We want to build a benchtop workstation that pipettes 96 wells at once, for the regional public health labs. Their technicians still fill plates by hand with eight-channel pipettes. The labs buy by open tender, so it has to take anyone's plates and racks to ANSI/SLAS 1 and 4, and its seals must be ordinary catalogue sizes. It needs five labware places, 0.4 kg on each, and up to 300 µL a channel, within 2% at 200 µL. The tips are 52 mm long, with a 4.7 mm mouth and a 7.4 mm collar; racked, their mouths stand 66.5 mm above the surface that the rack sits on. A tip takes up to 7 N to seat, and the tender asks for 890 N on a full rack.

It shares a bench: 1,400 mm wide including anything that moves, 350 deep, and 550 high under a shelf. Two people must be able to carry it, so under 30 kg. Going from one end place to the other should take under 4 seconds. It runs from an external 24 V supply of at most 180 W. Technicians reach in while it works, so a trapped hand must never feel more than 140 N. There must be a stop that doesn't rely on software, and nothing may drop when the power fails. Spills happen daily and mustn't get into the drives. Methods are stored and started at the machine, without a PC.

We expect 300 a year. Parts and labour have to stay under 5,000 dollars, or we lose on price. We're a machining and sheet-metal shop: there's no money for moulding tools, and two fitters do all the assembly, so nothing can depend on matching parts by hand.

The designer's answer:

## What the tips demand

Ninety-six tips at 7 N make 672 N; the tender's 890 N sizes the frame. A hand may feel only 140 N, so the force that seats tips must be absent during ordinary travel. These two demands shape the lift.

## What moves

| Choice | Taken | Rejected, and why |
|---|---|---|
| Between places | Deck slides under the head | Travelling head: saves bench width, but needs a beam over 536 mm of travel and takes every head cable along. The 1,400 mm allows the cheaper single column |
| Up and down | Head descends | Rising deck: at full reach its 5.8 kg hangs 270 mm off centre, putting 15 N m on the lift |
| Deck drive | Rack and pinion | Screw of 4 mm lead: 536 mm in 4 s needs 2,000 rpm |

The place in use is always above the two rail blocks, so seating puts 445 N on each. Five places at 134 mm give a deck of 680 mm, which sweeps 680 + 2 × 270 = 1,220 mm.

On its base alone, the machine would tip under about 30 N down on the far end of the loaded deck, fully out. Two outriggers therefore put feet 340 + 270 = 610 mm to either side, beyond which the deck never goes. The deck's rear corner passes 74 mm outside the line between the feet, but the machine's 255 N lie some 125 mm inside it: tipping takes 255 × 125 / 74 = 430 N. With the deck at its other end, two screws free each outrigger for carrying.

## A lift that can press, but normally doesn't

The lift is a 12 × 4 mm ball screw on a 57 mm stepper. Seating needs 890 × 0.004 / (2π × 0.9) = 0.63 N m at a creep; the motor is rated at 1.26 N m.

The screw stands 137 mm behind the tips. That couple, 122 N m, goes into four rail blocks 75 mm apart in height: about 810 N each. Catalogue blocks for 15 mm rails carry kilonewtons. Above the motor shelf, the column's two ribs are 35 mm deep. Counted only 7 mm wide beside their threads, they see 122,000 / (2 × 7 × 35² / 6) = 43 MPa, far below the yield of 6061-T6.

The head isn't bolted to the nut. It rests on the nut's flange, so an obstacle bears about 7.8 kg, or 76 N, while the nut runs on down four pins. A sensor loses the nut after 3 mm, and gates block further downward steps. To seat tips, the nut crosses its 20 mm float and pulls on the pins' heads. A flag and a second sensor allow this only in a 6 mm stretch round the rack's height. A spring-applied brake holds the screw without power.

Seated tips need 64 mm of head travel plus the float: 84 of the lift's 90 mm.

## Ninety-six pistons

A 4 mm piston displaces 12.57 µL a millimetre, so its stroke of 24.5 mm gives 307.9 µL. A 10 × 2 mm screw passes through its motor; a full step of 0.01 mm is 0.13 µL. Each piston runs in a polymer bush under a standing O-ring. Its head is free to settle sideways, and a silicone pad takes out end play.

Tips sit on a ring squeezed 17%. The nozzle's 2.5 mm end finds a 4.7 mm mouth from 1.1 mm aside.

Further piston travel strips the tips. All at once, they could take 890 N, plus an estimated 230 N of seal drag and 30 N of springs: 1,150 N. The stripper therefore has three levels 2 mm apart, each for 32 tips, which brings it to about 560 N. The drive is sized for 900 N, or 0.32 N m of the motor's 1.1 N m.

## The deck and its spills

The pinion has 20 teeth of module 1. A force of 30 N takes 0.30 N m before losses, from a motor of 0.55 N m, and accelerates 5.8 kg at 5 m/s². At 200 mm/s, end to end takes 2.7 s. Mesh backlash is 0.04 mm, so every place is approached from the same side.

Rail and rack hang inside a channel under the deck. A gutter under the deck's edges drains off the carrier's sides; rims 6 mm above its floor guard the two openings.

## Pieces for a shop without moulds

| Pieces | Material | Process and what it asks |
|---|---|---|
| Base, outriggers, column, shelf, bridge, arms, carrier, deck | 6061-T6 | Milled; pocket corners suit the cutters |
| Cylinder block | 6061-T6 | Bush seats and piston glands cut in one set-up |
| Drive, motor, retainer and stripper plates | 6061-T6 | Milled flat plates |
| Nozzles | Stainless 303 | Turned, hexagon milled |
| Pistons | Stainless 304 | Headed from wire, centreless ground |
| Rack, pinion | C45 | Rack milled, pinion hobbed |
| Hood, shroud, covers, board tray | 5052-H32 | Laser cut; bent or rolled where needed |
| Rails, screw motors, bushings, rings, sensors, screen | – | Bought |

A welded sheet hood needs no mould. Dowels replace hand fitting. A 4 mm m6 pin has at most 0.008 mm of room in its H7 hole, less than two machined pitches can differ. Each pair therefore enters one round hole and one slot, 6 × 4.02 mm.

## Wires

Power and motor leads go down the left rib, signals down the right. The head's leads hang in two braided loops; the deck has none. The stop has two normally closed contacts: one breaks the relay's coil and the brake's supply, the other trips a latch that disables the drivers. Its sealed button sits in the carrier's front; at the right rear it would be slow to reach.

## Building and servicing it

1. Bolt outriggers, column and ribs to the base; fit lift rails, bridge and lift drive. The shelf is tightened last, with the bridge run down, so that the nut lines up the screw.
2. Build the head on the bench, pass its arms through the column's slots, bolt them to the bridge and fit the shroud.
3. Fit the controller and ports, then the deck unit on its dowels.
4. Plug in the deck drive and the stop through the base opening and close it. Lower the hood and close the rear.

With the head run down and the deck empty, the shroud comes off with the hood on, for greasing. Changing piston seals is workshop work with the hood off.

## Verdicts

| Target | Verdict |
|---|---|
| SLAS labware, five places | Met on nominal sizes: nests of 128.35 × 86.05 mm leave the largest footprint less than 0.1 mm of room, so decks are to be gauged |
| 0.4 kg a place | Met: 2 kg is included in the 5.8 kg moved |
| 300 µL | Met on paper: 24 mm would displace 301.6 µL, but 1.1 mL of air holding up 35 mm of water stretches by 0.34%, or 3.7 µL, and would leave 297.9 µL. Drawing therefore starts 0.5 mm lower: 307.9 - 3.7 = 304.2 µL; delivery to be tested |
| 2% at 200 µL | To be tested by weighing water |
| 890 N seating | Met at half the motor's rating; stiffness to be tested |
| 1,400 × 350 × 550 mm | Met: 1,253 × 268 × 485 mm over the outriggers' feet, before plugs |
| Under 30 kg | Estimated at 26 kg with the outriggers; to be weighed |
| End to end in 4 s | Met: 2.7 s |
| 24 V, 180 W | Met: the supply runs through a 3.5 A fuse, 84 W at 24 V |
| 140 N on a hand | Missed in the 6 mm seating stretch, where a hand at just that height can meet 890 N or more. Elsewhere the head rests on a hand with 76 N. Missed under the stripper too: a finger first lifts the head, but the 29 mm stroke outruns the 20 mm float, and 900 - 260 = 640 N or more can follow. The deck's motor pushes with at most 0.55 / 0.01 = 55 N; its impact is to be measured, and its speed cut if that exceeds 140 N. Before release, light curtains round the head must stop it and the stripper, without software, while a hand is under them; how they see past the racks, and their cost, must be worked out |
| Stop without software | Met: the button's contacts drop the motors' relay and trip the drivers' latch directly |
| No drop without power | Brake fitted to the lift; its hold to be tested. The piston pack needs none: it weighs about 12 N, against some 230 N of seal drag |
| Spills | To be tested with water |
| Catalogue seals | Met: 4 × 1, 4 × 1.5 and 3 × 1 mm rings |
| Stored methods without a PC | The touchscreen's own computer can hold and start them; its software is to be tested |
| No moulds, no matching by hand | Met: dowels locate the pieces, slots adjust the mesh and screws the stripper |
| 300 a year, two fitters | Not shown: that is 150 machines a fitter, each with 288 rings; assembly must be timed on the first |
| 5,000 dollars | Not costed; the single column, bought screw motors and sheet hood serve it, but the light curtains and outriggers work against it; parts and hours must be priced before release |

Some weak spots remain. Tips are sharp even under 76 N, so the curtains must act at every height. The shroud overhangs the next place, and only the controller stops the head at 80 mm beside a full tip rack. Should it fail, the shroud lands on the tips with 76 N; unless a trial shows them unharmed, a switch must set that limit. The light curtains aren't in the model yet.

design.py (build123d, millimetres) builds the pieces and their assembly, and ends with product, the parts list, where each made piece names the folder of its shop programs. Its other words: bodies: what moves as one, the first standing still; joins: how the copies of a body hold; joints: a tree, each at 0 in the pose drawn; after: joints that move first; holds_by: the pair that keeps a setting, or hand, or load; stops: copies that meet at the end of a range; couples: gears, screws, belts and cables; followers: pushed along until they touch; springs: their two ends; order: each copy with the way it comes from, and how far; show: about six seconds of the product at work; comes_out: pulls right out; carries: the load of its use; yearly: how many are made in a year; spec: the ratings, loads, sizes and flows of such a product; drives: what moves each axis; tools: tool points with their payload; unit: two parts of one bought reducer or screw; harnesses: wires and cables with their ends, holds and runs, cut to length. Part 1 of 4:

FILE: design.py
"""96-channel benchtop pipetting workstation with a five-place deck.

X runs along the deck, Y toward the column, Z up; the origin is on the bench under the middle of the nozzles.
"""

import math
from typing import NamedTuple

from build123d import *


UP, DOWN, LEFT, RIGHT, FRONT, BACK = (0, 0, 1), (0, 0, -1), (-1, 0, 0), (1, 0, 0), (0, -1, 0), (0, 1, 0)
SIDES = (-1, 1)
STANDING = (Align.CENTER, Align.CENTER, Align.MIN)
HANGING = (Align.CENTER, Align.CENTER, Align.MAX)


def corners(x, y):
    return [(i * x, j * y) for i in SIDES for j in SIDES]


def facing(out, points, along=None):
    """Places at the points, with Z along out and X along along."""
    return [Plane(p, x_dir=along, z_dir=out).location for p in points]


def flanks(x, points):
    """Places that look outward on the faces at -x and +x, at each (y, z)."""
    return [place for s in SIDES for place in facing((s, 0, 0), [(s * x, y, z) for y, z in points])]


# ---------------------------------------------------------------- sizes

# Labware: footprint to ANSI/SLAS 1-2004, wells to ANSI/SLAS 4-2004
WARE_L, WARE_W, WARE_R = 127.76, 85.48, 3.2
WELL_PITCH, WELL_COLUMNS, WELL_ROWS = 9, 12, 8
CHANNELS = [((i - (WELL_COLUMNS - 1) / 2) * WELL_PITCH, (j - (WELL_ROWS - 1) / 2) * WELL_PITCH)
            for j in range(WELL_ROWS) for i in range(WELL_COLUMNS)]
TIP_BOX_H, TIP_BOX_SHOULDER, RESERVOIR_H, RESERVOIR_WALL, DEEP_WELL_H, DEEP_WELL_RIB_H, PCR_H, PCR_SKIRT = 59, 52, 31, 2.5, 44, 12, 22, 17
WARE_STEP, WARE_FLANGE_H, WARE_WALL, PCR_RIM_H, PCR_CONE_TOP = 2, 2.5, 1.2, 1, 15
TIP_L, TIP_COLLAR_D, TIP_COLLAR_H, TIP_MOUTH_D, TIP_THROAT_D = 52, 7.4, 7.5, 4.7, 4.5

# Base
FOOT_H, FOOT_TOP_D, FOOT_SOLE_D, FOOT_WEB = 17, 33, 26, 4
BASE_W, BASE_D, BASE_T, BASE_R, BASE_Y, BASE_EDGE = 300, 260, 15, 20, 61, 1.5
BASE_TOP = FOOT_H + BASE_T
FEET = [(x, BASE_Y + y) for x, y in corners(124, 105)]
GRIP_X, GRIP_W, GRIP_L, GRIP_R = 123.5, 25, 140, 5.5
ACCESS_L, ACCESS_W, ACCESS_Y, COVER_L, COVER_W = 120, 90, 11, 146, 102  # the opening under the deck drive

# Hood and rear covers
SHEET = 1.5
HOOD_W, HOOD_FRONT, HOOD_REAR, HOOD_TOP, HOOD_R = 200, -76, 187, 485, 28
BROW_Z, CHIN_Z, CHIN_ANGLE, CHIN_R, THROAT_R = 299, 275, 12, 25, 15
INSIDE_X, INSIDE_REAR, CEILING = HOOD_W / 2 - SHEET, HOOD_REAR - SHEET, HOOD_TOP - SHEET
NAPE_Z, HATCH_X, HATCH_TOP, PORT_TOP, PANEL_GAP, NAPE_GAP = 436, 83, 450, 80, 0.6, 1
HOOD_PLAY = 0.5  # between each cheek and the frame, for weld and coat
FRAME_X = INSIDE_X - HOOD_PLAY
WINDOW_W, WINDOW_H, WINDOW_R, SCREEN_Z = 150, 93, 3, 363.5
GLASS_W, GLASS_H, GLASS_T, GASKET_FREE, GASKET_T = 165, 104, 5, 1.5, 1  # the foam is squeezed by a third
COMPUTER_W, COMPUTER_H, COMPUTER_T, COMPUTER_SOCKET_X = 124, 72, 12, 50
POST_D, POST_H, POST_GAP, POST_HOLE = 6, GLASS_T + GASKET_T, 2.5, 4  # the studs and their flash stand clear of the glass; the frame floats on them
POST_X = GLASS_W / 2 + POST_GAP + POST_D / 2
SCREEN_POSTS = corners(POST_X, 42)
BUTTON_X, BUTTON_Z, BUTTON_CAP_D, BUTTON_TOP, BUTTON_EDGE = 50, 55, 18, 5, 0.5  # in the carrier's front
BUTTON_D, BUTTON_L, BUTTON_THREAD, BUTTON_NUT_H, BEZEL_D, BEZEL_H = 22, 30, 14, 3, 25, 1.8
BUTTON_STROKE = 3.2  # pressed home, the cap is flush with its bezel
PORT_Z, INLET_X, ROCKER_X, USB_X = 56, -70, -42, 58
INLET_D, INLET_L, ROCKER_CUT, USB_CUT, USB_EARS, USB_L = 12, 20, (19.4, 13.1), (13, 12), 14, 22
INLET_TABS, ROCKER_TABS, ROCKER_L = 6, 7, 17.1
VENT_L, VENT_W, VENT_PITCH, VENT_ZS = 36, 3, (44, 8), (120, 392)

# Column
FACE_Y, FACE_T = 75, 2
SLOT_X, SLOT_W, SLOT_FOOT, SLOT_HEAD = 77, 14, 158, 416
COLUMN_T, COLUMN_TOP = 12, 431
COLUMN_FRONT = FACE_Y + FACE_T
COLUMN_BACK = COLUMN_FRONT + COLUMN_T
COLUMN_WINDOWS = [(-70, 70, 78, 136), (-32, 32, 182, 316), (-32, 32, 344, 388)]
RIB_T, RIB_BACK, RIB_TOP, RIB_WINDOWS = 12, 124, 455, [(110, 176, 60, 92), (110, 138, 60, 131)]
RIB_X = FRAME_X - RIB_T / 2
GROMMET_X, GROMMET_Z, GROMMET_D, GROMMET_LIP = 50, 56, 16, 20

# Lift: two MGN15 rails with MGN15H blocks, and a 12 x 4 ball screw
LIFT_TRAVEL, LIFT_LEAD = 90, 4
SEATING_FORCE = 890  # newtons at a creep, for 96 tips that take 3 to 7 each on their rings
SEAT_WINDOW, SEAT_OVERRUN = 6, 1.5  # the only stretch in which the screw may press the head down, and how far it reaches past a seated tip
RAIL_PITCH, RAIL_SEAT, RAIL_SINK = 40, 1, 4.5
LIFT_RAIL_X, LIFT_RAIL_Z, LIFT_RAIL_L, LIFT_RAIL_W, LIFT_RAIL_H = 52, 290, 240, 15, 10
LIFT_RAIL_HOLES = [(k - 2.5) * RAIL_PITCH for k in range(6)]
LIFT_BLOCK_ZS, LIFT_BLOCK_H, LIFT_BLOCK_HOLES, LIFT_BLOCK_TAP = (295, 370), 16, corners(12.5, 12.5), 4
LIFT_RAIL_Y = COLUMN_BACK - RAIL_SEAT
BRIDGE_Y, BRIDGE_W, BRIDGE_T, BRIDGE_WINDOW = LIFT_RAIL_Y + LIFT_BLOCK_H, 170, 12, (-28, 28, 334, 374)
SCREW_Y, SCREW_D, SCREW_TOP = 137, 12, 332
NUT_Z, NUT_D, NUT_L, NUT_FLANGE_T, NUT_HOLES = 298, 24, 30, 10, corners(11.3, 11.3)
NUT_BLOCK_W, NUT_BLOCK_D, NUT_BLOCK_H, NUT_BORE = 60, 40, 33, NUT_D + 0.5
# The head only rests on the nut's flange, so a hand under it bears its 76 N of weight, and can lift it by the float without power.
# The nut runs on down four pins; its sensor stops the screw after 3 mm, long before the flange meets the pins' heads.
NUT_FLOAT, PIN_D, PIN_PLAY, PIN_SEAT, PIN_HEAD_D, PIN_HEAD_H = 20, 5, 0.03, 10, 8, 2.5
PIN_DROP = NUT_FLANGE_T + NUT_FLOAT
PROBE_D, PROBE_PITCH, PROBE_L, PROBE_GAP, PROBE_NUT_H = 5, 0.5, 15, 0.5, 2.5  # the nut's sensor
SHELF_PLAY = 0.5  # the shelf floats until the nut, run down to it, has lined the screw up; it is then tightened from above
SHELF_Z, SHELF_T, SHELF_BACK, NOSE_D, WIREWAY_X, WIREWAY_Y, WIREWAY_D = 150, 16, 171, 42, 68, 139, 26
LIFT_MOTOR_L, BRAKE_L, ENCODER_L, THRUST_ZS = 56, 30, 16, (2, 12)
NEMA23_W, NEMA23_HOLES, NEMA23_PILOT, NEMA23_FLANGE = 57, corners(47.14 / 2, 47.14 / 2), 38.1, 5
NEMA17_W, NEMA17_HOLES, NEMA17_PILOT, NEMA17_L = 42.3, corners(31 / 2, 31 / 2), 22, 48
SOCKET_OUT, SOCKET_FROM_END = 7, 8
BUFFER_D, BUFFER_H, BUFFER_STUD = 8, 6, 5

# Head
SHROUD_W, SHROUD_FRONT, SHROUD_BACK, SHROUD_Z, SHROUD_TOP, SHROUD_BEND = 179, -46, 72, 260, 418, 2.5
SHROUD_X = SHROUD_W / 2 - SHEET
STRIPPER_L, STRIPPER_W, STRIPPER_T, STRIPPER_R, STRIPPER_HOLE = 112, 82, 4, 3, 6.9  # each of its two plates
STEP_H, STEP_L, STEP_W = 2, 4 * WELL_PITCH, WELL_ROWS * WELL_PITCH + 1  # a step takes four columns of tips off their rings
ARM_T, ARM_Z, ARM_TOP, ARM_WINDOWS = 10, 264, 407, [(-24, 24, 336, 390), (48, 84, 288, 378)]
SPACER_L, SHROUD_HOLES = SHROUD_X - SLOT_X - ARM_T / 2, [(s * 33, 320) for s in SIDES]  # below the cheeks when the head is down
HEAD_D, BLOCK_X, BLOCK_Z, BLOCK_H = 86, SLOT_X - ARM_T / 2, SHROUD_Z + 2 * STRIPPER_T, 64
BLOCK_TOP = BLOCK_Z + BLOCK_H
NOZZLE_D, NOZZLE_L, NECK_D, NECK_W, COLLAR_H = 6.5, 25.5, 4.8, 2, 3
COLLAR_FLATS = 5.5  # for an ISO 272 socket
CONE_D = TIP_MOUTH_D - 0.12  # the cone only guides: the ring, squeezed 17%, seals and holds the tip, and the collar sets its depth
CONE_L, NOZZLE_END_D, NOZZLE_END_L, TIP_SEAL_D, TIP_SEAL_DROP = 7, 2.5, 1.8, 3, 0.8  # the end finds a tip 1.1 aside
STUB_D, STUB_L, NOZZLE_BORE, NOZZLE_BORE_L, NOZZLE_MOUTH = 5, 8, 2.2, 26, 1.5
FLANGE_D, FLANGE_T, PILOT_D, PILOT_L = 7.5, 0.3, 5.56, 1.5  # flange and pilot set the nozzle square and on centre
CORD, GLAND_D, GLAND_W, GLAND_MOUTH = 1, 5.6, 1.4, 6.2  # the static rings are squeezed 20%
PISTON_CORD, PISTON_GLAND_D, PISTON_GLAND_W, PISTON_GLAND_MOUTH = 1.5, 6.55, 1.9, 7.1  # the sliding rings 15%, in glands filled to 76%
CYLINDER_D, SEAL_PLATE_HOLE = 4.8, 4.6  # a piston touches only its ring and the bush under it
GLAND_ANGLE, GREASE_WELL_D = 30, 5.6
STUB_TAP, CYLINDER_FOOT = STUB_L + 1.5, STUB_L + 2
SEAL_PLATE_L, SEAL_PLATE_T, FIELD_SCREWS = 110, 3, [*corners(36, 18), (0, -27), (0, 27)]
FIELD_DOWELS = [(s * 27, s * 38) for s in SIDES]
PISTON_D, PISTON_L, PISTON_HEAD_D, PISTON_HEAD_H = 4, 67, 6, 2  # 12.57 microlitres a millimetre
BLOW_OUT, STROKE, DRAWN = 1, 24.5, 16.5  # 308 microlitres in the stroke; the lowest 0.5 mm makes up for the air's stretch
EJECT, EJECT_EARLY = 29, 8.5  # the last step passes the cones' ends; the stripper starts toward the tips before the blow-out ends
EJECT_IDLE = NOZZLE_L - 2 * STRIPPER_T
PACK_DROP = EJECT - EJECT_EARLY + BLOW_OUT + DRAWN
PACK_Z = BLOCK_TOP + SEAL_PLATE_T + 4 + PACK_DROP
PACK_L, KEEPER_T, DRIVE_T = 142, 5, 11
PAD_L, PAD_W, PAD_T, PAD_SQUEEZE, PAD_POST_H, PAD_POST_D = 106, 70, 2, 0.3, 2.5, 5.8  # 11 N on each piston's head
HEAD_PROUD = PAD_POST_H - PAD_T + PAD_SQUEEZE
DRIVE_Z = PACK_Z + KEEPER_T
DRIVE_TOP = DRIVE_Z + DRIVE_T
GUIDES, GUIDE_D, GUIDE_FOOT, GUIDE_HEAD = corners(61, 27), 8, 12, 4
GUIDE_L = ARM_TOP + GUIDE_HEAD - BLOCK_TOP + GUIDE_FOOT
BUSHING_D, BUSHING_L, BUSHING_FLANGE, BUSHING_EARS = 15, 24, 5, 12  # LMH8UU
MOTOR_PLATE_T, PISTON_MOTOR_L, PISTON_LEAD, SPINDLE_D, SPINDLE_L, SPINDLE_STUB, SPINDLE_NUT_L = 10, 56, 2, 10, 79, 8, 16
MOTOR_SEAT_D = NEMA23_PILOT + 0.6  # the motor centres on its screw, and is tightened with the pistons fully up
HEAD_TOP = ARM_TOP + MOTOR_PLATE_T
RODS, ROD_D, ROD_STUB, ADJUSTER_L, ADJUSTER_OUT = corners(45, 37.5), 4, 1.5, 20, 1
ROD_L = PACK_Z - PACK_DROP - ADJUSTER_OUT + EJECT - BLOCK_Z
CLIP_Z, CLIP_GROOVE, CLIP_T = ROD_L - 2, 3.2, 0.6  # DIN 6799
SPRING_D, SPRING_WIRE, SPRING_COILS, SPRING_FREE, SPRING_L = 6, 0.6, 40, 76, 63
SPRING_Z = BLOCK_Z + CLIP_Z - SPRING_L
BUSH_D, BUSH_L, BUSH_PLAY = 5.5, 10, 0.06  # for the rods and the pistons
PISTON_BUSH_Z = BLOCK_H - PISTON_GLAND_W - BUSH_L

# Carrier and deck
CARRIER_FRONT, CARRIER_BACK, CARRIER_TOP, CARRIER_R = -64, FACE_Y - 0.2, 88, 5
APRON_BACK, APRON_TOP, BEVEL_H, BEVEL_ANGLE = -55.5, 112, 8, 30
CARRIER_WALL, CARRIER_ROOF, CARRIER_POSTS = 6, 10, [(s * 92, y) for s in SIDES for y in (-48, 62)]
ROOF_Z = CARRIER_TOP - CARRIER_ROOF
GUTTER_H, GUTTER_W, GUTTER_X, DRAIN_FRONT, DRAIN_BACK = 3, 9, 83, 49, 70  # under the deck's edges; it drains to the sides
RIM_H, RIM_W, PINION_HOLE_D, SENSOR_WELL_W = 3, 1.5, 26, 15
DECK_L, DECK_W, DECK_T, DECK_Z, DECK_R = 680, 108, 20, 92, 4
DECK_TOP = DECK_Z + DECK_T
PLACE_PITCH, DECK_TRAVEL = 134, 270
PLACES = [(k - 2) * PLACE_PITCH for k in range(5)]
NEST_L, NEST_W, NEST_LEAD = 128.35, 86.05, 1  # takes the ANSI/SLAS 1-2004 footprint at its upper limit of +0.5
LIP_L, LIP_H, DIVIDER_L, DIVIDER_W, DIVIDER_H = 106, 3.5, 72, PLACE_PITCH - NEST_L, 6
DIVIDERS = [x - PLACE_PITCH / 2 for x in PLACES] + [PLACES[-1] + PLACE_PITCH / 2]
DIVIDER_HOLES, NOTCH_W, NOTCH_H = [(0, s * 15) for s in SIDES], 5, 2.8
DIVIDER_SINK, DIVIDER_PLAY = 0.5, 0.04
CHANNEL_L, CHANNEL_W, CHANNEL_H = 674, 100, 9
CHANNEL_TOP = DECK_Z + CHANNEL_H

# Outriggers: their feet stand under the deck's furthest reach
OUTRIGGER_X, OUTRIGGER_Y, OUTRIGGER_W, OUTRIGGER_H, OUTRIGGER_GAP = HOOD_W / 2 + 2, -25, 25, 20, 0.5
OUTRIGGER_REACH = DECK_L / 2 + DECK_TRAVEL
OUTRIGGER_FEET = [(s * OUTRIGGER_REACH, OUTRIGGER_Y) for s in SIDES]

# Deck drive: one MGW12 rail with two MGW12C blocks, and a module 1 rack
DECK_RAIL_L, DECK_RAIL_W, DECK_RAIL_H, DECK_BLOCK_H = 666, 24, 8.5, 14
DECK_RAIL_HOLES = [k * RAIL_PITCH for k in range(-8, 9)]
DECK_BLOCK_X, DECK_BLOCK_HOLES, DECK_BLOCK_TAP = 38, corners(7.5, 14), 3.6
MODULE, PINION_TEETH, PRESSURE_ANGLE, BACKLASH = 1, 20, 20, 0.02
DECK_ENCODER_D, DECK_ENCODER_L = 30, 8
PINION_R = MODULE * PINION_TEETH / 2
PINION_Z, HUB_D, HUB_H, PINION_FACE, MOTOR_SHAFT_D, SHAFT_FLAT = 83.5, 15, 8, 9, 5, 2
RACK_GAPS, RACK_W, RACK_H = 181, 12, 8
RACK_L, RACK_HOLES, RACK_HOLE_Y = 570, [k * 90 for k in range(-3, 4)], 6.2
PITCH_LINE_Y = CHANNEL_W / 2 - RACK_W + MODULE
PINION_Y = PITCH_LINE_Y - PINION_R
BRACKET_L, BRACKET_W, BRACKET_T, BRACKET_SLOTS = 72, 46, 3, [(s * 28, y) for s in SIDES for y in (-4, 14)]
STOP_L, STOP_W, STOP_H, STOP_Y, STOP_BUFFER_Z, STOP_HOLES = 28, 10, 12, 28, 8, (-14, -22)
STOP_X = CHANNEL_L / 2 - DECK_TRAVEL - 1 - BUFFER_H

# Home sensors, flags, tie mounts and the motion board
SENSOR_HOLES, SENSOR_EAR, SENSOR_LEAD, SENSOR_H, SENSOR_GAP = [(6, -4), (6, 4)], 2, (-3, 0, 2.5), 12, 16
FLAG_T, FLAG_W, FLAG_H, FLAG_FOOT, FLAG_REACH, FLAG_FINGER, FLAG_HOLES = 1, 9, 9, 20, 24, 4.5, [(0, 8), (0, 15)]
MOUNT_EAR, MOUNT_H, MOUNT_BRIDGE = 2, 5, 8
BOARD_L, BOARD_W, BOARD_T, BOARD_Z, STANDOFF_L, STANDOFF_D = 160, 100, 1.6, 397, 8, 4.2
BOARD_HOLES = [(x, y) for x in (-75, 0, 75) for y in (-45, 45)]
TRAY_H, TRAY_SCREW_Z, PILLAR_ZS = 114, 348, (425, 446)
TIE_TAB_X, TIE_TAB_Z = 70, 325
PILLAR_L = INSIDE_REAR - RIB_BACK - SHEET

# ---------------------------------------------------------------- where the pieces stand

TIP_Z, RACKED_Z, TIP_DROP = BLOCK_Z - NOZZLE_L, DECK_TOP + TIP_BOX_H + TIP_COLLAR_H, 12
BASE_AT, COVER_AT = Pos(0, BASE_Y, FOOT_H), Pos(0, ACCESS_Y, FOOT_H - SHEET)
COLUMN_AT = Pos(0, COLUMN_BACK, BASE_TOP)
FACE_AT = Pos(0, COLUMN_FRONT, BASE_TOP)
RIBS_AT = [Pos(s * RIB_X, COLUMN_BACK, BASE_TOP) for s in SIDES]
SHELF_AT = Pos(0, SCREW_Y, SHELF_Z)
BRIDGE_AT = Pos(0, BRIDGE_Y + BRIDGE_T, ARM_Z)
NUT_AT = Pos(0, SCREW_Y, NUT_Z)
NUT_BLOCK_BACK, PROBE_Z = BRIDGE_Y + BRIDGE_T + NUT_BLOCK_D, NUT_Z + NUT_L - PROBE_D / 2
PROBE_AT, PROBE_NUT_AT = facing(BACK, [(0, y, PROBE_Z) for y in (SCREW_Y + NUT_D / 2 + PROBE_GAP, NUT_BLOCK_BACK)], RIGHT)
LIFT_RAILS_AT = facing(BACK, [(s * LIFT_RAIL_X, LIFT_RAIL_Y, LIFT_RAIL_Z) for s in SIDES], UP)
LIFT_BLOCKS_AT = facing(BACK, [(s * LIFT_RAIL_X, LIFT_RAIL_Y, z) for s in SIDES for z in LIFT_BLOCK_ZS], UP)
ARMS_AT = [Pos(s * SLOT_X, 0, ARM_Z) for s in SIDES]
BLOCK_AT, SEAL_PLATE_AT, KEEPER_AT, DRIVE_AT = (Pos(0, 0, z) for z in (BLOCK_Z, BLOCK_TOP, PACK_Z, DRIVE_Z))
MOTOR_PLATE_AT, SHROUD_AT, STRIPPER_AT, FLOOR_AT = (Pos(0, 0, z) for z in (ARM_TOP, SHROUD_Z, BLOCK_Z - STRIPPER_T, ARM_Z - SHEET))
CARRIER_AT, DECK_AT = Pos(0, 0, BASE_TOP), Pos(0, 0, DECK_Z)
DIVIDERS_AT = [Pos(x, 0, DECK_TOP - DIVIDER_SINK) for x in DIVIDERS]
DECK_RAIL_AT, *DECK_BLOCKS_AT = facing(DOWN, [(x, 0, CHANNEL_TOP + RAIL_SEAT) for x in (0, -DECK_BLOCK_X, DECK_BLOCK_X)], RIGHT)
RACK_AT = Pos(0, PITCH_LINE_Y, CHANNEL_TOP - RACK_H)
BRACKET_AT = Pos(0, PINION_Y, ROOF_Z - BRACKET_T)
PINION_AT = Pos(0, PINION_Y, PINION_Z)
STOPS_AT = [facing(UP, [(s * STOP_X, STOP_Y, CARRIER_TOP)], (s, 0, 0))[0] for s in SIDES]
OUTRIGGERS_AT = [facing(UP, [(s * OUTRIGGER_X, OUTRIGGER_Y, BASE_TOP)], (s, 0, 0))[0] for s in SIDES]
WRAP_AT = Pos(0, HOOD_FRONT, BROW_Z)
CHEEKS_AT = [Pos(s * (INSIDE_X + SHEET / 2), FACE_Y, BASE_TOP) for s in SIDES]


def upright(y, z, x=0):
    """The place of a panel that is seen from behind: its Z points back, its Y up."""
    return facing(BACK, [(x, y, z)], LEFT)[0]


GASKET_AT, SCREEN_AT, FRAME_AT = (upright(HOOD_FRONT + SHEET + y, SCREEN_Z) for y in (0, GASKET_T, POST_H))
TRAY_AT, BOARD_AT = upright(RIB_BACK, BOARD_Z), upright(RIB_BACK + STANDOFF_L, BOARD_Z)
PORT_AT, REAR_AT = upright(INSIDE_REAR, BASE_TOP), upright(INSIDE_REAR, PORT_TOP)
INLET_AT, ROCKER_AT, USB_AT = upright(HOOD_REAR, PORT_Z, INLET_X), upright(HOOD_REAR, PORT_Z, ROCKER_X), upright(INSIDE_REAR, PORT_Z, USB_X)
BUTTON_AT = facing(FRONT, [(BUTTON_X, CARRIER_FRONT, BUTTON_Z)], RIGHT)[0]

LIFT_HOME_X, LIFT_HOME_Z, PISTON_HOME_X, DECK_HOME_Y, LEAD_HOLE_X = 20, 410, -30, -37.5, 18
PISTON_HOME_Y = HEAD_D / 2 + FLAG_H - SENSOR_H
SEAT_SENSOR_X, SEAT_SENSOR_Z = -10, 330
SEAT_FLAG_Z = SEAT_SENSOR_Z + TIP_Z - RACKED_Z + SEAT_OVERRUN - SEAT_WINDOW / 2
SENSORS_AT = [  # lift, pistons, deck
    *facing(BACK, [(LIFT_HOME_X, BRIDGE_Y - SENSOR_GAP, LIFT_HOME_Z), (PISTON_HOME_X, PISTON_HOME_Y, HEAD_TOP + 1)], DOWN),
    *facing(UP, [(0, DECK_HOME_Y, CHANNEL_TOP - SENSOR_GAP)], LEFT)]
FLAGS_AT = [
    *facing(FRONT, [(LIFT_HOME_X, BRIDGE_Y, LIFT_HOME_Z + 1 - FLAG_REACH)], UP),
    *facing(BACK, [(PISTON_HOME_X, HEAD_D / 2, DRIVE_Z + DRIVE_T / 2)], UP),
    *facing(DOWN, [(DECK_TRAVEL - 1 + FLAG_REACH, DECK_HOME_Y, CHANNEL_TOP)], LEFT)]
SEAT_SENSOR_AT = facing(BACK, [(SEAT_SENSOR_X, BRIDGE_Y - SENSOR_GAP, SEAT_SENSOR_Z)], DOWN)[0]
SEAT_FLAG_AT = facing(FRONT, [(SEAT_SENSOR_X, BRIDGE_Y, SEAT_FLAG_Z)], UP)[0]
RIB_MOUNTS_AT = facing(BACK, [(s * RIB_X, RIB_BACK, z) for s in SIDES for z in (222, 292)], UP)
BASE_MOUNTS_AT = facing(UP, [(s * 56, 104, BASE_TOP) for s in SIDES], BACK)
CARRIER_MOUNT_AT = facing(DOWN, [(62, -2, ROOF_Z)], BACK)
COLUMN_MOUNT_AT = facing(FRONT, [(-10, FACE_Y, COLUMN_TOP - 9)], DOWN)
HEAD_MOUNT_AT = facing(BACK, [(60, HEAD_D / 2, ARM_TOP + MOTOR_PLATE_T / 2)], DOWN)
DRIVE_MOUNTS_AT = facing(UP, [(44, 104, BASE_TOP), (-68, 22, BASE_TOP)], BACK)  # for the leads of the deck's encoder and motor
SEAT_MOUNT_AT = facing(BACK, [(2, COLUMN_BACK, 404)], UP)
NUT_SCREWS_Z = NUT_Z + 13
NUT_MOUNT_AT = facing(RIGHT, [(NUT_BLOCK_W / 2, SCREW_Y + 7, NUT_SCREWS_Z)], DOWN)
MOUNTS_AT = RIB_MOUNTS_AT + BASE_MOUNTS_AT + CARRIER_MOUNT_AT + COLUMN_MOUNT_AT + HEAD_MOUNT_AT + DRIVE_MOUNTS_AT + SEAT_MOUNT_AT + NUT_MOUNT_AT
PADS_AT = facing(DOWN, [(62, y, CEILING) for y in (-25, 100)], BACK)

# ---------------------------------------------------------------- fastenings but for those of the hood's sides and the dividers

PITCH = {2.5: 0.45, 3: 0.5, 4: 0.7, 5: 0.8, 6: 1}
CLEARANCE = {2.5: 2.7, 3: 3.4, 4: 4.5, 5: 5.5, 6: 6.6}
CAP_HEAD, CAP_KEY = {2.5: 4.5, 3: 5.5, 4: 7, 5: 8.5, 6: 10}, {2.5: 2, 3: 2.5, 4: 3, 5: 4, 6: 5}
CAP, BUTTON, FLUSH = "ISO4762", "ISO7380", "ISO7046"
HEADS, FLUSH_HEAD = {CAP: "Cap", BUTTON: "Button", FLUSH: "Countersunk"}, 5.6
DOWEL_D, DOWEL_L, DOWEL_DEPTH, DOWEL_SLOT_L, DOWEL_SLOT_W = 4, 12, 6.5, 6, 4.02
LEAD_IN = 0.3


class Screws(NamedTuple):
    """A set of like screws. Each place is the mouth of a tapped hole; the head bears grip further out."""
    standard: str
    d: int
    length: int
    grip: float
    places: list

    @property
    def size(self):
        return f"{self.standard} M{self.d}x{self.length}"

    @property
    def name(self):
        return f"{HEADS[self.standard]} screw M{self.d}x{self.length}"


def on(places, points, z=0):
    """The points (x, y) at height z in each of the places."""
    return [place * Pos(x, y, z) for place in places for x, y in points]


def locators(out, dowels):
    """The mouths of the hole and the slot that take a pair of dowels; they open toward out, and X runs from hole to slot."""
    hole, slot = (dowel.position for dowel in dowels)
    return facing(out, [hole, slot], slot - hole)


COLUMN_MID = COLUMN_FRONT + COLUMN_T / 2
FOOT_SCREWS = Screws(CAP, 6, 12, FOOT_WEB, facing(DOWN, [(x, y, FOOT_H) for x, y in FEET]))
OUTRIGGER_SCREWS = Screws(CAP, 6, 20, 10, facing(UP, [(s * x, OUTRIGGER_Y, BASE_TOP) for s in SIDES for x in (112, 140)]))
OUTRIGGER_FOOT_SCREWS = Screws(CAP, 6, 12, FOOT_WEB, facing(DOWN, [(x, y, FOOT_H) for x, y in OUTRIGGER_FEET]))
COLUMN_SCREWS = Screws(CAP, 6, 20, 8.5, facing(DOWN, [(x, COLUMN_MID, BASE_TOP) for x in (-78, -22, 22, 78)]))
HEEL_SCREWS = Screws(CAP, 6, 20, 8.5, facing(DOWN, [(s * RIB_X, y, BASE_TOP) for s in SIDES for y in (120, 168)]))
RIB_SCREWS = Screws(CAP, 5, 16, 6.5, facing(FRONT, [(s * RIB_X, COLUMN_BACK, z) for s in SIDES for z in range(60, 401, 85)]))
SHELF_SCREWS = Screws(CAP, 5, 25, SHELF_T, facing(UP, [(s * RIB_X, y, SHELF_Z) for s in SIDES for y in (140, 162)]))
LIFT_MOTOR_SCREWS = Screws(CAP, 4, 12, NEMA23_FLANGE, facing(DOWN, [(x, SCREW_Y + y, SHELF_Z) for x, y in NEMA23_HOLES]))
NUT_SCREWS = Screws(CAP, 3, 30, NUT_BLOCK_H - PIN_SEAT, on([NUT_AT], NUT_HOLES, PIN_SEAT))
NUT_BLOCK_SCREWS = Screws(CAP, 5, 45, 34.5, facing(BACK, [(x, BRIDGE_Y + BRIDGE_T, NUT_SCREWS_Z + z) for x, z in corners(22, 6)]))
LIFT_RAIL_SCREWS = Screws(CAP, 3, 12, LIFT_RAIL_H - RAIL_SINK, on(LIFT_RAILS_AT, [(x, 0) for x in LIFT_RAIL_HOLES]))
BRIDGE_SCREWS = Screws(CAP, 3, 12, 8.5, on(LIFT_BLOCKS_AT, LIFT_BLOCK_HOLES, LIFT_BLOCK_H))
ARM_SCREWS = Screws(CAP, 5, 16, 6.5, facing(BACK, [(s * SLOT_X, BRIDGE_Y, z) for s in SIDES for z in (274, 332, 390)]))
BLOCK_SCREWS = Screws(CAP, 5, 20, ARM_T, flanks(BLOCK_X, [(y, BLOCK_Z + 24 + z) for y, z in corners(33, 12)]))
FACE_SCREWS = Screws(BUTTON, 3, 8, FACE_T, facing(FRONT, [(s * x, COLUMN_FRONT, z) for s in SIDES for x, z in ((70, 66), (25, 330), (38, 416))]))
SEAL_SCREWS = Screws(BUTTON, 3, 8, SEAL_PLATE_T, on([SEAL_PLATE_AT], FIELD_SCREWS))
KEEPER_SCREWS = Screws(CAP, 3, 12, 7.5, on([DRIVE_AT], FIELD_SCREWS))
BUSHING_SCREWS = Screws(CAP, 3, 8, 1.9, on([DRIVE_AT], [(x, y + s * BUSHING_EARS) for x, y in GUIDES for s in SIDES], DRIVE_T))
MOTOR_PLATE_SCREWS = Screws(CAP, 5, 20, MOTOR_PLATE_T, on([MOTOR_PLATE_AT], corners(SLOT_X, 33)))
GUIDE_SCREWS = Screws(CAP, 4, 12, MOTOR_PLATE_T - GUIDE_HEAD, on([MOTOR_PLATE_AT], GUIDES, GUIDE_HEAD))
PISTON_MOTOR_SCREWS = Screws(CAP, 4, 12, NEMA23_FLANGE, on([MOTOR_PLATE_AT], NEMA23_HOLES, MOTOR_PLATE_T))
STRIPPER_SCREWS = Screws(CAP, 2.5, 8, 3.8, facing(DOWN, [(x, y, BLOCK_Z - ROD_STUB) for x, y in RODS]))
SHROUD_SCREWS = Screws(BUTTON, 3, 5, SHEET, flanks(SHROUD_X, SHROUD_HOLES))
FLOOR_SCREWS = Screws(BUTTON, 3, 6, SHEET, facing(DOWN, [(s * SLOT_X, y, ARM_Z) for s in SIDES for y in (-22, 58)]))
CARRIER_SCREWS = Screws(CAP, 5, 20, 9.5, facing(DOWN, [(x, y, BASE_TOP) for x, y in CARRIER_POSTS]))
COVER_SCREWS = Screws(BUTTON, 3, 6, SHEET, facing(DOWN, [(x, ACCESS_Y + y, FOOT_H) for x, y in corners(67, 36)]))
DIVIDER_SCREWS = Screws(CAP, 2.5, 8, DIVIDER_SINK + DIVIDER_H - NOTCH_H, on(DIVIDERS_AT, DIVIDER_HOLES))
DECK_BLOCK_SCREWS = Screws(CAP, 3, 10, 6.9, on(DECK_BLOCKS_AT, DECK_BLOCK_HOLES, DECK_BLOCK_H))
DECK_RAIL_SCREWS = Screws(CAP, 4, 10, DECK_RAIL_H - RAIL_SINK, on([DECK_RAIL_AT], [(x, 0) for x in DECK_RAIL_HOLES]))
RACK_SCREWS = Screws(CAP, 3, 10, 4.7, facing(DOWN, [(x, PITCH_LINE_Y + RACK_HOLE_Y, CHANNEL_TOP) for x in RACK_HOLES]))
DECK_MOTOR_SCREWS = Screws(BUTTON, 3, 6, BRACKET_T, on([BRACKET_AT], NEMA17_HOLES))
BRACKET_SCREWS = Screws(CAP, 4, 10, BRACKET_T, facing(DOWN, [(x, PINION_Y + y, ROOF_Z) for x, y in BRACKET_SLOTS]))
STOP_SCREWS = Screws(CAP, 3, 12, 7, on(STOPS_AT, [(x, 0) for x in STOP_HOLES]))
SENSOR_SCREWS = [Screws(BUTTON, 3, 6, SENSOR_EAR, on([place], SENSOR_HOLES)) for place in (*SENSORS_AT, SEAT_SENSOR_AT)]
FLAG_SCREWS = [Screws(BUTTON, 3, 6, FLAG_T, on([place], FLAG_HOLES)) for place in (*FLAGS_AT, SEAT_FLAG_AT)]
RIB_MOUNT_SCREWS, BASE_MOUNT_SCREWS, CARRIER_MOUNT_SCREW, HEAD_MOUNT_SCREW = (
    Screws(BUTTON, 3, 8, MOUNT_EAR, places) for places in (RIB_MOUNTS_AT, BASE_MOUNTS_AT + DRIVE_MOUNTS_AT, CARRIER_MOUNT_AT, HEAD_MOUNT_AT))
SEAT_MOUNT_SCREW, NUT_MOUNT_SCREW = (Screws(BUTTON, 3, 8, MOUNT_EAR, places) for places in (SEAT_MOUNT_AT, NUT_MOUNT_AT))
COLUMN_MOUNT_SCREW = Screws(CAP, 3, 10, MOUNT_EAR + FACE_T, on(COLUMN_MOUNT_AT, [(0, 0)], -FACE_T))
TRAY_SCREWS = Screws(BUTTON, 3, 6, SHEET, facing(BACK, [(s * RIB_X, RIB_BACK, TRAY_SCREW_Z) for s in SIDES]))
BOARD_SCREWS = Screws(BUTTON, 3, 6, BOARD_T, on([BOARD_AT], BOARD_HOLES))
PORT_SCREWS = Screws(BUTTON, 3, 6, SHEET, facing(BACK, [(s * RIB_X, INSIDE_REAR, z) for s in SIDES for z in (42, 70)]))
USB_SCREWS = Screws(BUTTON, 3, 6, SHEET, on([USB_AT], [(s * USB_EARS, 0) for s in SIDES]))
REAR_SCREWS = Screws(BUTTON, 3, 6, SHEET, facing(BACK, [(s * RIB_X, INSIDE_REAR, z) for s in SIDES for z in (90, 140, PILLAR_ZS[0])]))
NAPE_SCREWS = Screws(BUTTON, 3, 6, SHEET, facing(BACK, [(s * RIB_X, INSIDE_REAR, PILLAR_ZS[1]) for s in SIDES]))
CHEEK_SCREWS = Screws(FLUSH, 3, 8, HOOD_PLAY + SHEET, flanks(FRAME_X, [(105, 45), (160, 45)]))
FRAME_SCREWS = Screws(BUTTON, 3, 6, SHEET, on([FRAME_AT], SCREEN_POSTS))
SCREW_SETS = [
    FOOT_SCREWS, COLUMN_SCREWS, HEEL_SCREWS, RIB_SCREWS, SHELF_SCREWS, LIFT_MOTOR_SCREWS, NUT_SCREWS,
    NUT_BLOCK_SCREWS, LIFT_RAIL_SCREWS, BRIDGE_SCREWS, ARM_SCREWS, BLOCK_SCREWS, FACE_SCREWS, SEAL_SCREWS, KEEPER_SCREWS,
    BUSHING_SCREWS, MOTOR_PLATE_SCREWS, GUIDE_SCREWS, PISTON_MOTOR_SCREWS, SHROUD_SCREWS, FLOOR_SCREWS, CARRIER_SCREWS,
    DECK_BLOCK_SCREWS, DECK_RAIL_SCREWS, RACK_SCREWS, DECK_MOTOR_SCREWS, BRACKET_SCREWS, STOP_SCREWS, *SENSOR_SCREWS,
    *FLAG_SCREWS, RIB_MOUNT_SCREWS, BASE_MOUNT_SCREWS, CARRIER_MOUNT_SCREW, HEAD_MOUNT_SCREW, COLUMN_MOUNT_SCREW,
    TRAY_SCREWS, BOARD_SCREWS, PORT_SCREWS, USB_SCREWS, REAR_SCREWS, NAPE_SCREWS, CHEEK_SCREWS, FRAME_SCREWS,
    STRIPPER_SCREWS, COVER_SCREWS, DIVIDER_SCREWS, SEAT_MOUNT_SCREW, NUT_MOUNT_SCREW, OUTRIGGER_SCREWS, OUTRIGGER_FOOT_SCREWS]

# Bought parts with a stud of their own
LOW_BUFFERS = Screws("stud", 3, BUFFER_STUD, 0, facing(UP, [(s * 32, BRIDGE_Y + BRIDGE_T / 2, SHELF_Z + SHELF_T) for s in SIDES]))
TOP_BUFFERS = Screws("stud", 3, BUFFER_STUD, 0, facing(UP, [(s * SLOT_X, COLUMN_MID, ARM_TOP) for s in SIDES]))
DECK_BUFFERS = Screws("stud", 3, BUFFER_STUD, 0, flanks(STOP_X, [(STOP_Y, CARRIER_TOP + STOP_BUFFER_Z)]))
PILLARS = Screws("stud", 3, 6, SHEET, facing(BACK, [(s * RIB_X, RIB_BACK, z) for s in SIDES for z in PILLAR_ZS]))
SPACERS = Screws("stud", 3, 6, 0, flanks(SHROUD_X - SPACER_L, SHROUD_HOLES))

# Dowels stand half in each piece
COLUMN_DOWELS = facing(UP, [(s * 66, COLUMN_MID, BASE_TOP) for s in SIDES])
CARRIER_DOWELS = facing(UP, [(s * 92, 52, BASE_TOP) for s in SIDES])
ARM_DOWELS = facing(BACK, [(s * SLOT_X, BRIDGE_Y, 296) for s in SIDES], RIGHT)
FLANK_DOWELS = [(s * 18, BLOCK_Z + 24) for s in SIDES]
BLOCK_DOWELS = flanks(BLOCK_X, FLANK_DOWELS)
SEAL_DOWELS = on([SEAL_PLATE_AT], FIELD_DOWELS, SEAL_PLATE_T - DOWEL_L / 2)  # these end flush with the seal retainer
BASE_LOCATORS, CARRIER_LOCATORS = locators(UP, COLUMN_DOWELS), locators(DOWN, CARRIER_DOWELS)
BRIDGE_LOCATORS, SEAL_LOCATORS = locators(FRONT, ARM_DOWELS), locators(DOWN, on([SEAL_PLATE_AT], FIELD_DOWELS))
ARM_LOCATORS = [locators((s, 0, 0), [Pos(SLOT_X + s * ARM_T / 2, y, z) for y, z in reversed(FLANK_DOWELS)]) for s in SIDES]

# ---------------------------------------------------------------- features


def within(at, places):
    """The places as the piece that stands at at sees them."""
    return [at.inverse() * place for place in places]


def rectangle(x0, x1, y0, y1, radius=0, mode=Mode.ADD):
    with Locations(((x0 + x1) / 2, (y0 + y1) / 2)):
        if radius:
            RectangleRounded(x1 - x0, y1 - y0, radius, mode=mode)
        else:
            Rectangle(x1 - x0, y1 - y0, mode=mode)


def block(x0, x1, y0, y1, z0, z1, mode=Mode.ADD):
    with Locations((x0, y0, z0)):
        Box(x1 - x0, y1 - y0, z1 - z0, align=Align.MIN, mode=mode)


def boss(d, z0, z1, points=((0, 0),), mode=Mode.ADD):
    with Locations(*[(x, y, z0) for x, y in points]):
        Cylinder(d / 2, z1 - z0, align=STANDING, mode=mode)


def bore(d, z0, z1, points=((0, 0),)):
    boss(d, z0, z1, points, Mode.SUBTRACT)


def hexagon(flats, z0, z1, mode=Mode.ADD):
    with BuildSketch(Plane.XY.offset(z0)) as outline:
        RegularPolygon(flats / 2, 6, major_radius=False)
    extrude(outline.sketch, z1 - z0, mode=mode)


def turned(profile, mode=Mode.ADD):
    """Revolves a profile of (diameter, z) about Z."""
    with BuildSketch(Plane.XZ) as half:
        with BuildLine():
            Polyline([(d / 2, z) for d, z in profile], close=True)
        make_face()
    revolve(half.sketch, Axis.Z, mode=mode)


def seat(d, height, lead=0.5):
    """A through bore with a lead-in at both mouths."""
    turned([(0, 0), (d + 2 * lead, 0), (d, lead), (d, height - lead), (d + 2 * lead, height), (0, height)], Mode.SUBTRACT)


def lead_ins(d, z, points=((0, 0),), out=UP, mouth=0, angle=45):
    """A cone at that angle to the axis in the mouth of each hole; the mouths lie at height z and open toward out."""
    mouth = mouth or d + 2 * LEAD_IN
    with Locations(*facing(out, [(x, y, z) for x, y in points])):
        Cone(d / 2, mouth / 2, (mouth - d) / 2 / math.tan(math.radians(angle)), align=HANGING, mode=Mode.SUBTRACT)


def clearance_holes(at, *sets, sunk=0):
    """Holes for the screws' shanks, with counterbores that reach sunk out from under the heads."""
    for s in sets:
        with Locations(*within(at, s.places)):
            bore(CLEARANCE[s.d], 0, s.grip)
            if sunk:
                bore(CAP_HEAD[s.d] + 0.5 + 0.5 * (s.d > 3), s.grip, s.grip + sunk)


def tapped_holes(at, *sets, through=0):
    """Threads through a wall of that thickness, or blind: tapped 1.6 pitches past the tip and drilled as much again."""
    for s in sets:
        run_out = round(1.6 * PITCH[s.d], 1)
        depth = through or s.length - s.grip + run_out
        with Locations(*within(at, s.places)):
            bore(s.d, -depth, 0)
            if not through:
                bore(s.d - PITCH[s.d], -depth - run_out, -depth)


def dowel_holes(at, places):
    with Locations(*within(at, places)):
        Cylinder(DOWEL_D / 2, 2 * DOWEL_DEPTH, mode=Mode.SUBTRACT)


def hole_and_slot(at, places, depth=DOWEL_DEPTH):
    """For two ISO 2338 dowels: the hole places the piece; the slot keeps it from turning and takes up the error in their distance."""
    hole, slot = within(at, places)
    with Locations(hole):
        bore(DOWEL_D, -depth, 0)
        lead_ins(DOWEL_D, 0)
    with BuildSketch(Plane(slot)) as outline:
        SlotOverall(DOWEL_SLOT_L, DOWEL_SLOT_W)
    extrude(outline.sketch, -depth, mode=Mode.SUBTRACT)
    chamfer(edges(Select.LAST).group_by(Axis(slot))[-1], LEAD_IN)


def elevation(at):
    """A sketch plane across the piece whose coordinates are the product's x and z; it extrudes toward the front."""
    return Plane((0, 0, -at.position.Z), x_dir=RIGHT, z_dir=FRONT)


def side_view(at):
    """A sketch plane through the piece whose coordinates are the product's y and z."""
    return Plane((0, -at.position.Y, -at.position.Z), x_dir=BACK, z_dir=RIGHT)


def nearest(sketch, *points):
    return [sketch.vertices().sort_by_distance((*p, 0))[0] for p in points]


# ---------------------------------------------------------------- base and column


def make_base_plate():
    with BuildPart() as p:
        with BuildSketch():
            RectangleRounded(BASE_W, BASE_D, BASE_R)
            with GridLocations(2 * GRIP_X, 0, 2, 1):
                RectangleRounded(GRIP_W, GRIP_L, GRIP_R, mode=Mode.SUBTRACT)
            with Locations((0, ACCESS_Y - BASE_Y)):  # the deck drive is plugged in, set and changed through here
                RectangleRounded(ACCESS_L, ACCESS_W, 8, mode=Mode.SUBTRACT)
        extrude(amount=BASE_T)
        fillet(p.edges().group_by(Axis.Z)[-1], BASE_EDGE)
        clearance_holes(BASE_AT, COLUMN_SCREWS, HEEL_SCREWS, CARRIER_SCREWS, sunk=BASE_T)
        tapped_holes(BASE_AT, FOOT_SCREWS, BASE_MOUNT_SCREWS, COVER_SCREWS, OUTRIGGER_SCREWS)
        dowel_holes(BASE_AT, CARRIER_DOWELS)
        hole_and_slot(BASE_AT, BASE_LOCATORS)
    return p.part


def make_base_cover():
    with BuildPart() as p:
        with BuildSketch():
            RectangleRounded(COVER_L, COVER_W, 6)
        extrude(amount=SHEET)
        clearance_holes(COVER_AT, COVER_SCREWS)
    return p.part


def make_outrigger():  # it lies on the base plate and is deeper beside it, so that its foot is like the others
    at, end, half = OUTRIGGERS_AT[1], OUTRIGGER_REACH - OUTRIGGER_X + OUTRIGGER_W / 2, OUTRIGGER_W / 2
    with BuildPart() as p:
        block(0, end, -half, half, 0, OUTRIGGER_H)
        block(BASE_W / 2 + OUTRIGGER_GAP - OUTRIGGER_X, end, -half, half, -BASE_T, 0)
        clearance_holes(at, OUTRIGGER_SCREWS, sunk=OUTRIGGER_H)
        tapped_holes(at, OUTRIGGER_FOOT_SCREWS)
    return p.part


def column_outline(half_width, cable_hole):
    rectangle(-half_width, half_width, BASE_TOP, COLUMN_TOP)
    with Locations(*[(s * SLOT_X, (SLOT_FOOT + SLOT_HEAD) / 2) for s in SIDES]):
        SlotOverall(SLOT_HEAD - SLOT_FOOT, SLOT_W, rotation=90, mode=Mode.SUBTRACT)
    with Locations(*[(s * GROMMET_X, GROMMET_Z) for s in SIDES]):
        Circle(cable_hole / 2, mode=Mode.SUBTRACT)

def make_column_plate():
    with BuildPart() as p:
        with BuildSketch(elevation(COLUMN_AT)):
            column_outline(FRAME_X, GROMMET_LIP + 2)
            for window in COLUMN_WINDOWS:
                rectangle(*window, 8, Mode.SUBTRACT)
        extrude(amount=COLUMN_T)
        with BuildSketch(elevation(COLUMN_AT)):  # each rail lies against the inner shoulder of its seat
            with Locations(*[(s * (LIFT_RAIL_X + 0.5), LIFT_RAIL_Z) for s in SIDES]):
                RectangleRounded(LIFT_RAIL_W + 1, LIFT_RAIL_L + 7, 3.5)
        extrude(amount=RAIL_SEAT, mode=Mode.SUBTRACT)
        with BuildSketch(elevation(COLUMN_AT)):  # recesses of the home and seat sensors
            rectangle(LIFT_HOME_X - 9, LIFT_HOME_X + 9, LIFT_HOME_Z - 13, COLUMN_TOP + 10, 3.5)
            rectangle(SEAT_SENSOR_X - 9, SEAT_SENSOR_X + 9, SEAT_SENSOR_Z - 11, SEAT_SENSOR_Z + 9, 3.5)
        extrude(amount=COLUMN_BACK - BRIDGE_Y + SENSOR_GAP, mode=Mode.SUBTRACT)
        clearance_holes(COLUMN_AT, RIB_SCREWS, sunk=COLUMN_T)
        tapped_holes(COLUMN_AT, LIFT_RAIL_SCREWS, FACE_SCREWS, SENSOR_SCREWS[0], SENSOR_SCREWS[3], COLUMN_MOUNT_SCREW, SEAT_MOUNT_SCREW, COLUMN_SCREWS)
        dowel_holes(COLUMN_AT, COLUMN_DOWELS)
    return p.part


def make_column_face():
    with BuildPart() as p:
        with BuildSketch(elevation(FACE_AT)):
            column_outline(FRAME_X, GROMMET_D)
        extrude(amount=FACE_T)
        clearance_holes(FACE_AT, FACE_SCREWS, COLUMN_MOUNT_SCREW)
    return p.part


def make_column_rib():
    at = RIBS_AT[1]
    with BuildPart() as p:
        with BuildSketch(side_view(at)) as outline:
            rectangle(COLUMN_BACK, INSIDE_REAR, BASE_TOP, SHELF_Z)
            rectangle(COLUMN_BACK, RIB_BACK, SHELF_Z, RIB_TOP)
            fillet(nearest(outline, (RIB_BACK, SHELF_Z)), 6.5)
            for window in RIB_WINDOWS:
                rectangle(*window, 8, Mode.SUBTRACT)
        extrude(amount=RIB_T / 2, both=True)
        tapped_holes(at, HEEL_SCREWS, RIB_SCREWS, SHELF_SCREWS, RIB_MOUNT_SCREWS, TRAY_SCREWS, PILLARS, PORT_SCREWS, REAR_SCREWS)
        tapped_holes(at, CHEEK_SCREWS, through=RIB_T)
    return p.part


# ---------------------------------------------------------------- lift


def make_motor_shelf():  # the wireways are open, so the lift drive slides out to the rear and leaves the harnesses
    waist, wing = WIREWAY_X - WIREWAY_D / 2, RIB_BACK + 8 - SCREW_Y
    with BuildPart() as p:
        with BuildSketch():
            rectangle(-waist, waist, COLUMN_BACK + SHELF_PLAY - SCREW_Y, wing)
            rectangle(-FRAME_X, FRAME_X, wing, SHELF_BACK - SCREW_Y)
            with Locations(*[(s * WIREWAY_X, WIREWAY_Y - SCREW_Y) for s in SIDES]):
                Circle(WIREWAY_D / 2, mode=Mode.SUBTRACT)
                Rectangle(WIREWAY_D, WIREWAY_D, align=(Align.CENTER, Align.MAX), mode=Mode.SUBTRACT)
        extrude(amount=SHELF_T)
        seat(NOSE_D, SHELF_T)
        clearance_holes(SHELF_AT, SHELF_SCREWS)
        tapped_holes(SHELF_AT, LIFT_MOTOR_SCREWS, LOW_BUFFERS)  # NEMA 23 hole square
    return p.part


def make_bridge():
    with BuildPart() as p:
        with BuildSketch(elevation(BRIDGE_AT)):
            rectangle(-BRIDGE_W / 2, BRIDGE_W / 2, ARM_Z, ARM_TOP, 3)
            rectangle(*BRIDGE_WINDOW, 8, Mode.SUBTRACT)
        extrude(amount=BRIDGE_T)
        clearance_holes(BRIDGE_AT, BRIDGE_SCREWS, ARM_SCREWS, sunk=BRIDGE_T)
        tapped_holes(BRIDGE_AT, NUT_BLOCK_SCREWS, FLAG_SCREWS[0], FLAG_SCREWS[3], through=BRIDGE_T)
        hole_and_slot(BRIDGE_AT, BRIDGE_LOCATORS)  # the slot takes up the head's width
    return p.part


def make_nut_block():
    front = BRIDGE_Y + BRIDGE_T - SCREW_Y
    with BuildPart() as p:
        with BuildSketch():
            rectangle(-NUT_BLOCK_W / 2, NUT_BLOCK_W / 2, front, front + NUT_BLOCK_D, 2)
        extrude(amount=NUT_BLOCK_H)
        seat(NUT_BORE, NUT_BLOCK_H)
        bore(PIN_D, 0, PIN_SEAT, NUT_HOLES)
        lead_ins(PIN_D, 0, NUT_HOLES, DOWN)
        with Locations(*within(NUT_AT, [PROBE_NUT_AT])):  # M5 x 0.5 for the nut's sensor
            bore(PROBE_D, SCREW_Y - NUT_BLOCK_BACK, 0)
        clearance_holes(NUT_AT, NUT_BLOCK_SCREWS, sunk=NUT_BLOCK_D)
        clearance_holes(NUT_AT, NUT_SCREWS)
        tapped_holes(NUT_AT, NUT_MOUNT_SCREW)
    return p.part


PIN_TAP, PIN_DRILL = 8, 9.5


def make_nut_pin():  # it keeps the nut from turning, and its head takes the seating force
    d, end, screw = PIN_D - PIN_PLAY, -PIN_DROP - PIN_HEAD_H, NUT_SCREWS.d
    with BuildPart() as p:
        turned([(0, PIN_SEAT), (d - 0.6, PIN_SEAT), (d, PIN_SEAT - 0.8), (d, -PIN_DROP), (PIN_HEAD_D, -PIN_DROP),
                (PIN_HEAD_D, end + LEAD_IN), (PIN_HEAD_D - 2 * LEAD_IN, end), (0, end)])
        bore(screw, PIN_SEAT - PIN_TAP, PIN_SEAT)
        bore(screw - PITCH[screw], PIN_SEAT - PIN_DRILL, PIN_SEAT)
    return p.part


def make_lift_arm():
    at = ARMS_AT[1]
    with BuildPart() as p:
        with BuildSketch(side_view(at)):
            rectangle(-HEAD_D / 2, BRIDGE_Y, ARM_Z, ARM_TOP)
            for window in ARM_WINDOWS:
                rectangle(*window, 8, Mode.SUBTRACT)
        extrude(amount=ARM_T / 2, both=True)
        for mouths in ARM_LOCATORS:  # right through, so that one arm serves on either side
            hole_and_slot(at, mouths, ARM_T / 2)
        clearance_holes(at, BLOCK_SCREWS)
        tapped_holes(at, ARM_SCREWS, MOTOR_PLATE_SCREWS, FLOOR_SCREWS, TOP_BUFFERS)
        tapped_holes(at, SPACERS, through=ARM_T)
        dowel_holes(at, ARM_DOWELS)
    return p.part


# ---------------------------------------------------------------- pipetting head


def make_cylinder_block():
    with BuildPart() as p:
        with BuildSketch():
            RectangleRounded(2 * BLOCK_X, HEAD_D, 2)
        extrude(amount=BLOCK_H)
        bore(CYLINDER_D, CYLINDER_FOOT, BLOCK_H, CHANNELS)
        bore(STUB_D - PITCH[STUB_D], 0, CYLINDER_FOOT, CHANNELS)
        bore(STUB_D, 0, STUB_TAP, CHANNELS)
        bore(GLAND_D, 0, PILOT_L + GLAND_W, CHANNELS)
        lead_ins(GLAND_D, 0, CHANNELS, DOWN, GLAND_MOUTH, GLAND_ANGLE)
        bore(PISTON_GLAND_D, BLOCK_H - PISTON_GLAND_W, BLOCK_H, CHANNELS)
        lead_ins(PISTON_GLAND_D, BLOCK_H, CHANNELS, UP, PISTON_GLAND_MOUTH, GLAND_ANGLE)
        bore(BUSH_D, PISTON_BUSH_Z, BLOCK_H, CHANNELS)
        bore(ROD_D + 0.2, 0, BLOCK_H, RODS)
        bore(BUSH_D, 0, BUSH_L, RODS)
        lead_ins(BUSH_D, 0, RODS, DOWN)
        bore(SPRING_D + 0.5, SPRING_Z - BLOCK_Z, BLOCK_H, RODS)
        bore(GUIDE_D, BLOCK_H - GUIDE_FOOT - 0.5, BLOCK_H, GUIDES)
        tapped_holes(BLOCK_AT, BLOCK_SCREWS, SEAL_SCREWS)
        dowel_holes(BLOCK_AT, BLOCK_DOWELS + SEAL_DOWELS)
        lead_ins(DOWEL_D, BLOCK_H, FIELD_DOWELS)
    return p.part


def cone_d(drop):
    """The diameter of the cone so far below the nozzle's collar; it follows the taper of the tip's mouth, clear of it."""
    return CONE_D - (TIP_MOUTH_D - TIP_THROAT_D) * drop / TIP_COLLAR_H


def make_nozzle():
    neck, groove, end = COLLAR_H + NECK_W / 2 - NOZZLE_L, -NOZZLE_L - TIP_SEAL_DROP, -NOZZLE_L - CONE_L
    with BuildPart() as p:
        turned([(0, STUB_L), (STUB_D - 1, STUB_L), (STUB_D, STUB_L - 0.5), (STUB_D, PILOT_L + GLAND_W), (PISTON_D, PILOT_L + GLAND_W),
                (PISTON_D, PILOT_L), (PILOT_D, PILOT_L), (PILOT_D, 0), (FLANGE_D, 0), (FLANGE_D, -FLANGE_T),
                (NOZZLE_D, -FLANGE_T - (FLANGE_D - NOZZLE_D) / 2),
                (NOZZLE_D, -NOZZLE_L), (CONE_D, -NOZZLE_L), (cone_d(TIP_SEAL_DROP), groove), (TIP_SEAL_D, groove),
                (TIP_SEAL_D, groove - GLAND_W), (cone_d(TIP_SEAL_DROP + GLAND_W), groove - GLAND_W),
                (cone_d(CONE_L - NOZZLE_END_L), end + NOZZLE_END_L), (NOZZLE_END_D, end), (0, end)])
        with Locations((0, 0, neck)):
            Torus((NECK_D + NECK_W) / 2, NECK_W / 2, mode=Mode.SUBTRACT)
        with BuildSketch(Plane.XY.offset(-NOZZLE_L)):
            Circle(NOZZLE_D)
            RegularPolygon(COLLAR_FLATS / 2, 6, major_radius=False, mode=Mode.SUBTRACT)
        extrude(amount=NOZZLE_L + neck, mode=Mode.SUBTRACT)
        bore(NOZZLE_MOUTH, -NOZZLE_L - CONE_L, STUB_L)
        bore(NOZZLE_BORE, STUB_L - NOZZLE_BORE_L, STUB_L)
    return p.part


def piston_profile(stock=0):
    """(diameter, z) from the head down; the end has a 15 degree lead for the seal."""
    d = PISTON_D + stock
    return [(0, 0), (PISTON_HEAD_D, 0), (PISTON_HEAD_D, -PISTON_HEAD_H), (d, -PISTON_HEAD_H), (d, 1.5 - PISTON_L), (d - 0.8, -PISTON_L), (0, -PISTON_L)]


def make_piston():
    with BuildPart() as p:
        turned(piston_profile())
    return p.part


def make_seal_retainer():  # it holds the rings down, and a well of PFPE grease round each piston
    with BuildPart() as p:
        with BuildSketch():
            RectangleRounded(SEAL_PLATE_L, HEAD_D, 3)
        extrude(amount=SEAL_PLATE_T)
        bore(SEAL_PLATE_HOLE, 0, SEAL_PLATE_T, CHANNELS)
        lead_ins(SEAL_PLATE_HOLE, SEAL_PLATE_T, CHANNELS, mouth=GREASE_WELL_D)
        hole_and_slot(SEAL_PLATE_AT, SEAL_LOCATORS, SEAL_PLATE_T)
        bore(SPRING_D + 0.5, 0, SEAL_PLATE_T, RODS)
        clearance_holes(SEAL_PLATE_AT, SEAL_SCREWS)
    return p.part


def make_piston_retainer():  # the heads have room to follow the bushes sideways; the pad keeps them on the floors of their pockets
    with BuildPart() as p:
        with BuildSketch():
            RectangleRounded(PACK_L, HEAD_D, 3)
        extrude(amount=KEEPER_T)
        bore(CLEARANCE[4], 0, KEEPER_T, CHANNELS + RODS)
        bore(PISTON_HEAD_D + 0.5, KEEPER_T + HEAD_PROUD - PISTON_HEAD_H, KEEPER_T, CHANNELS)
        bore(BUSHING_D + 0.5, 0, KEEPER_T, GUIDES)
        tapped_holes(KEEPER_AT, KEEPER_SCREWS, through=KEEPER_T)
    return p.part
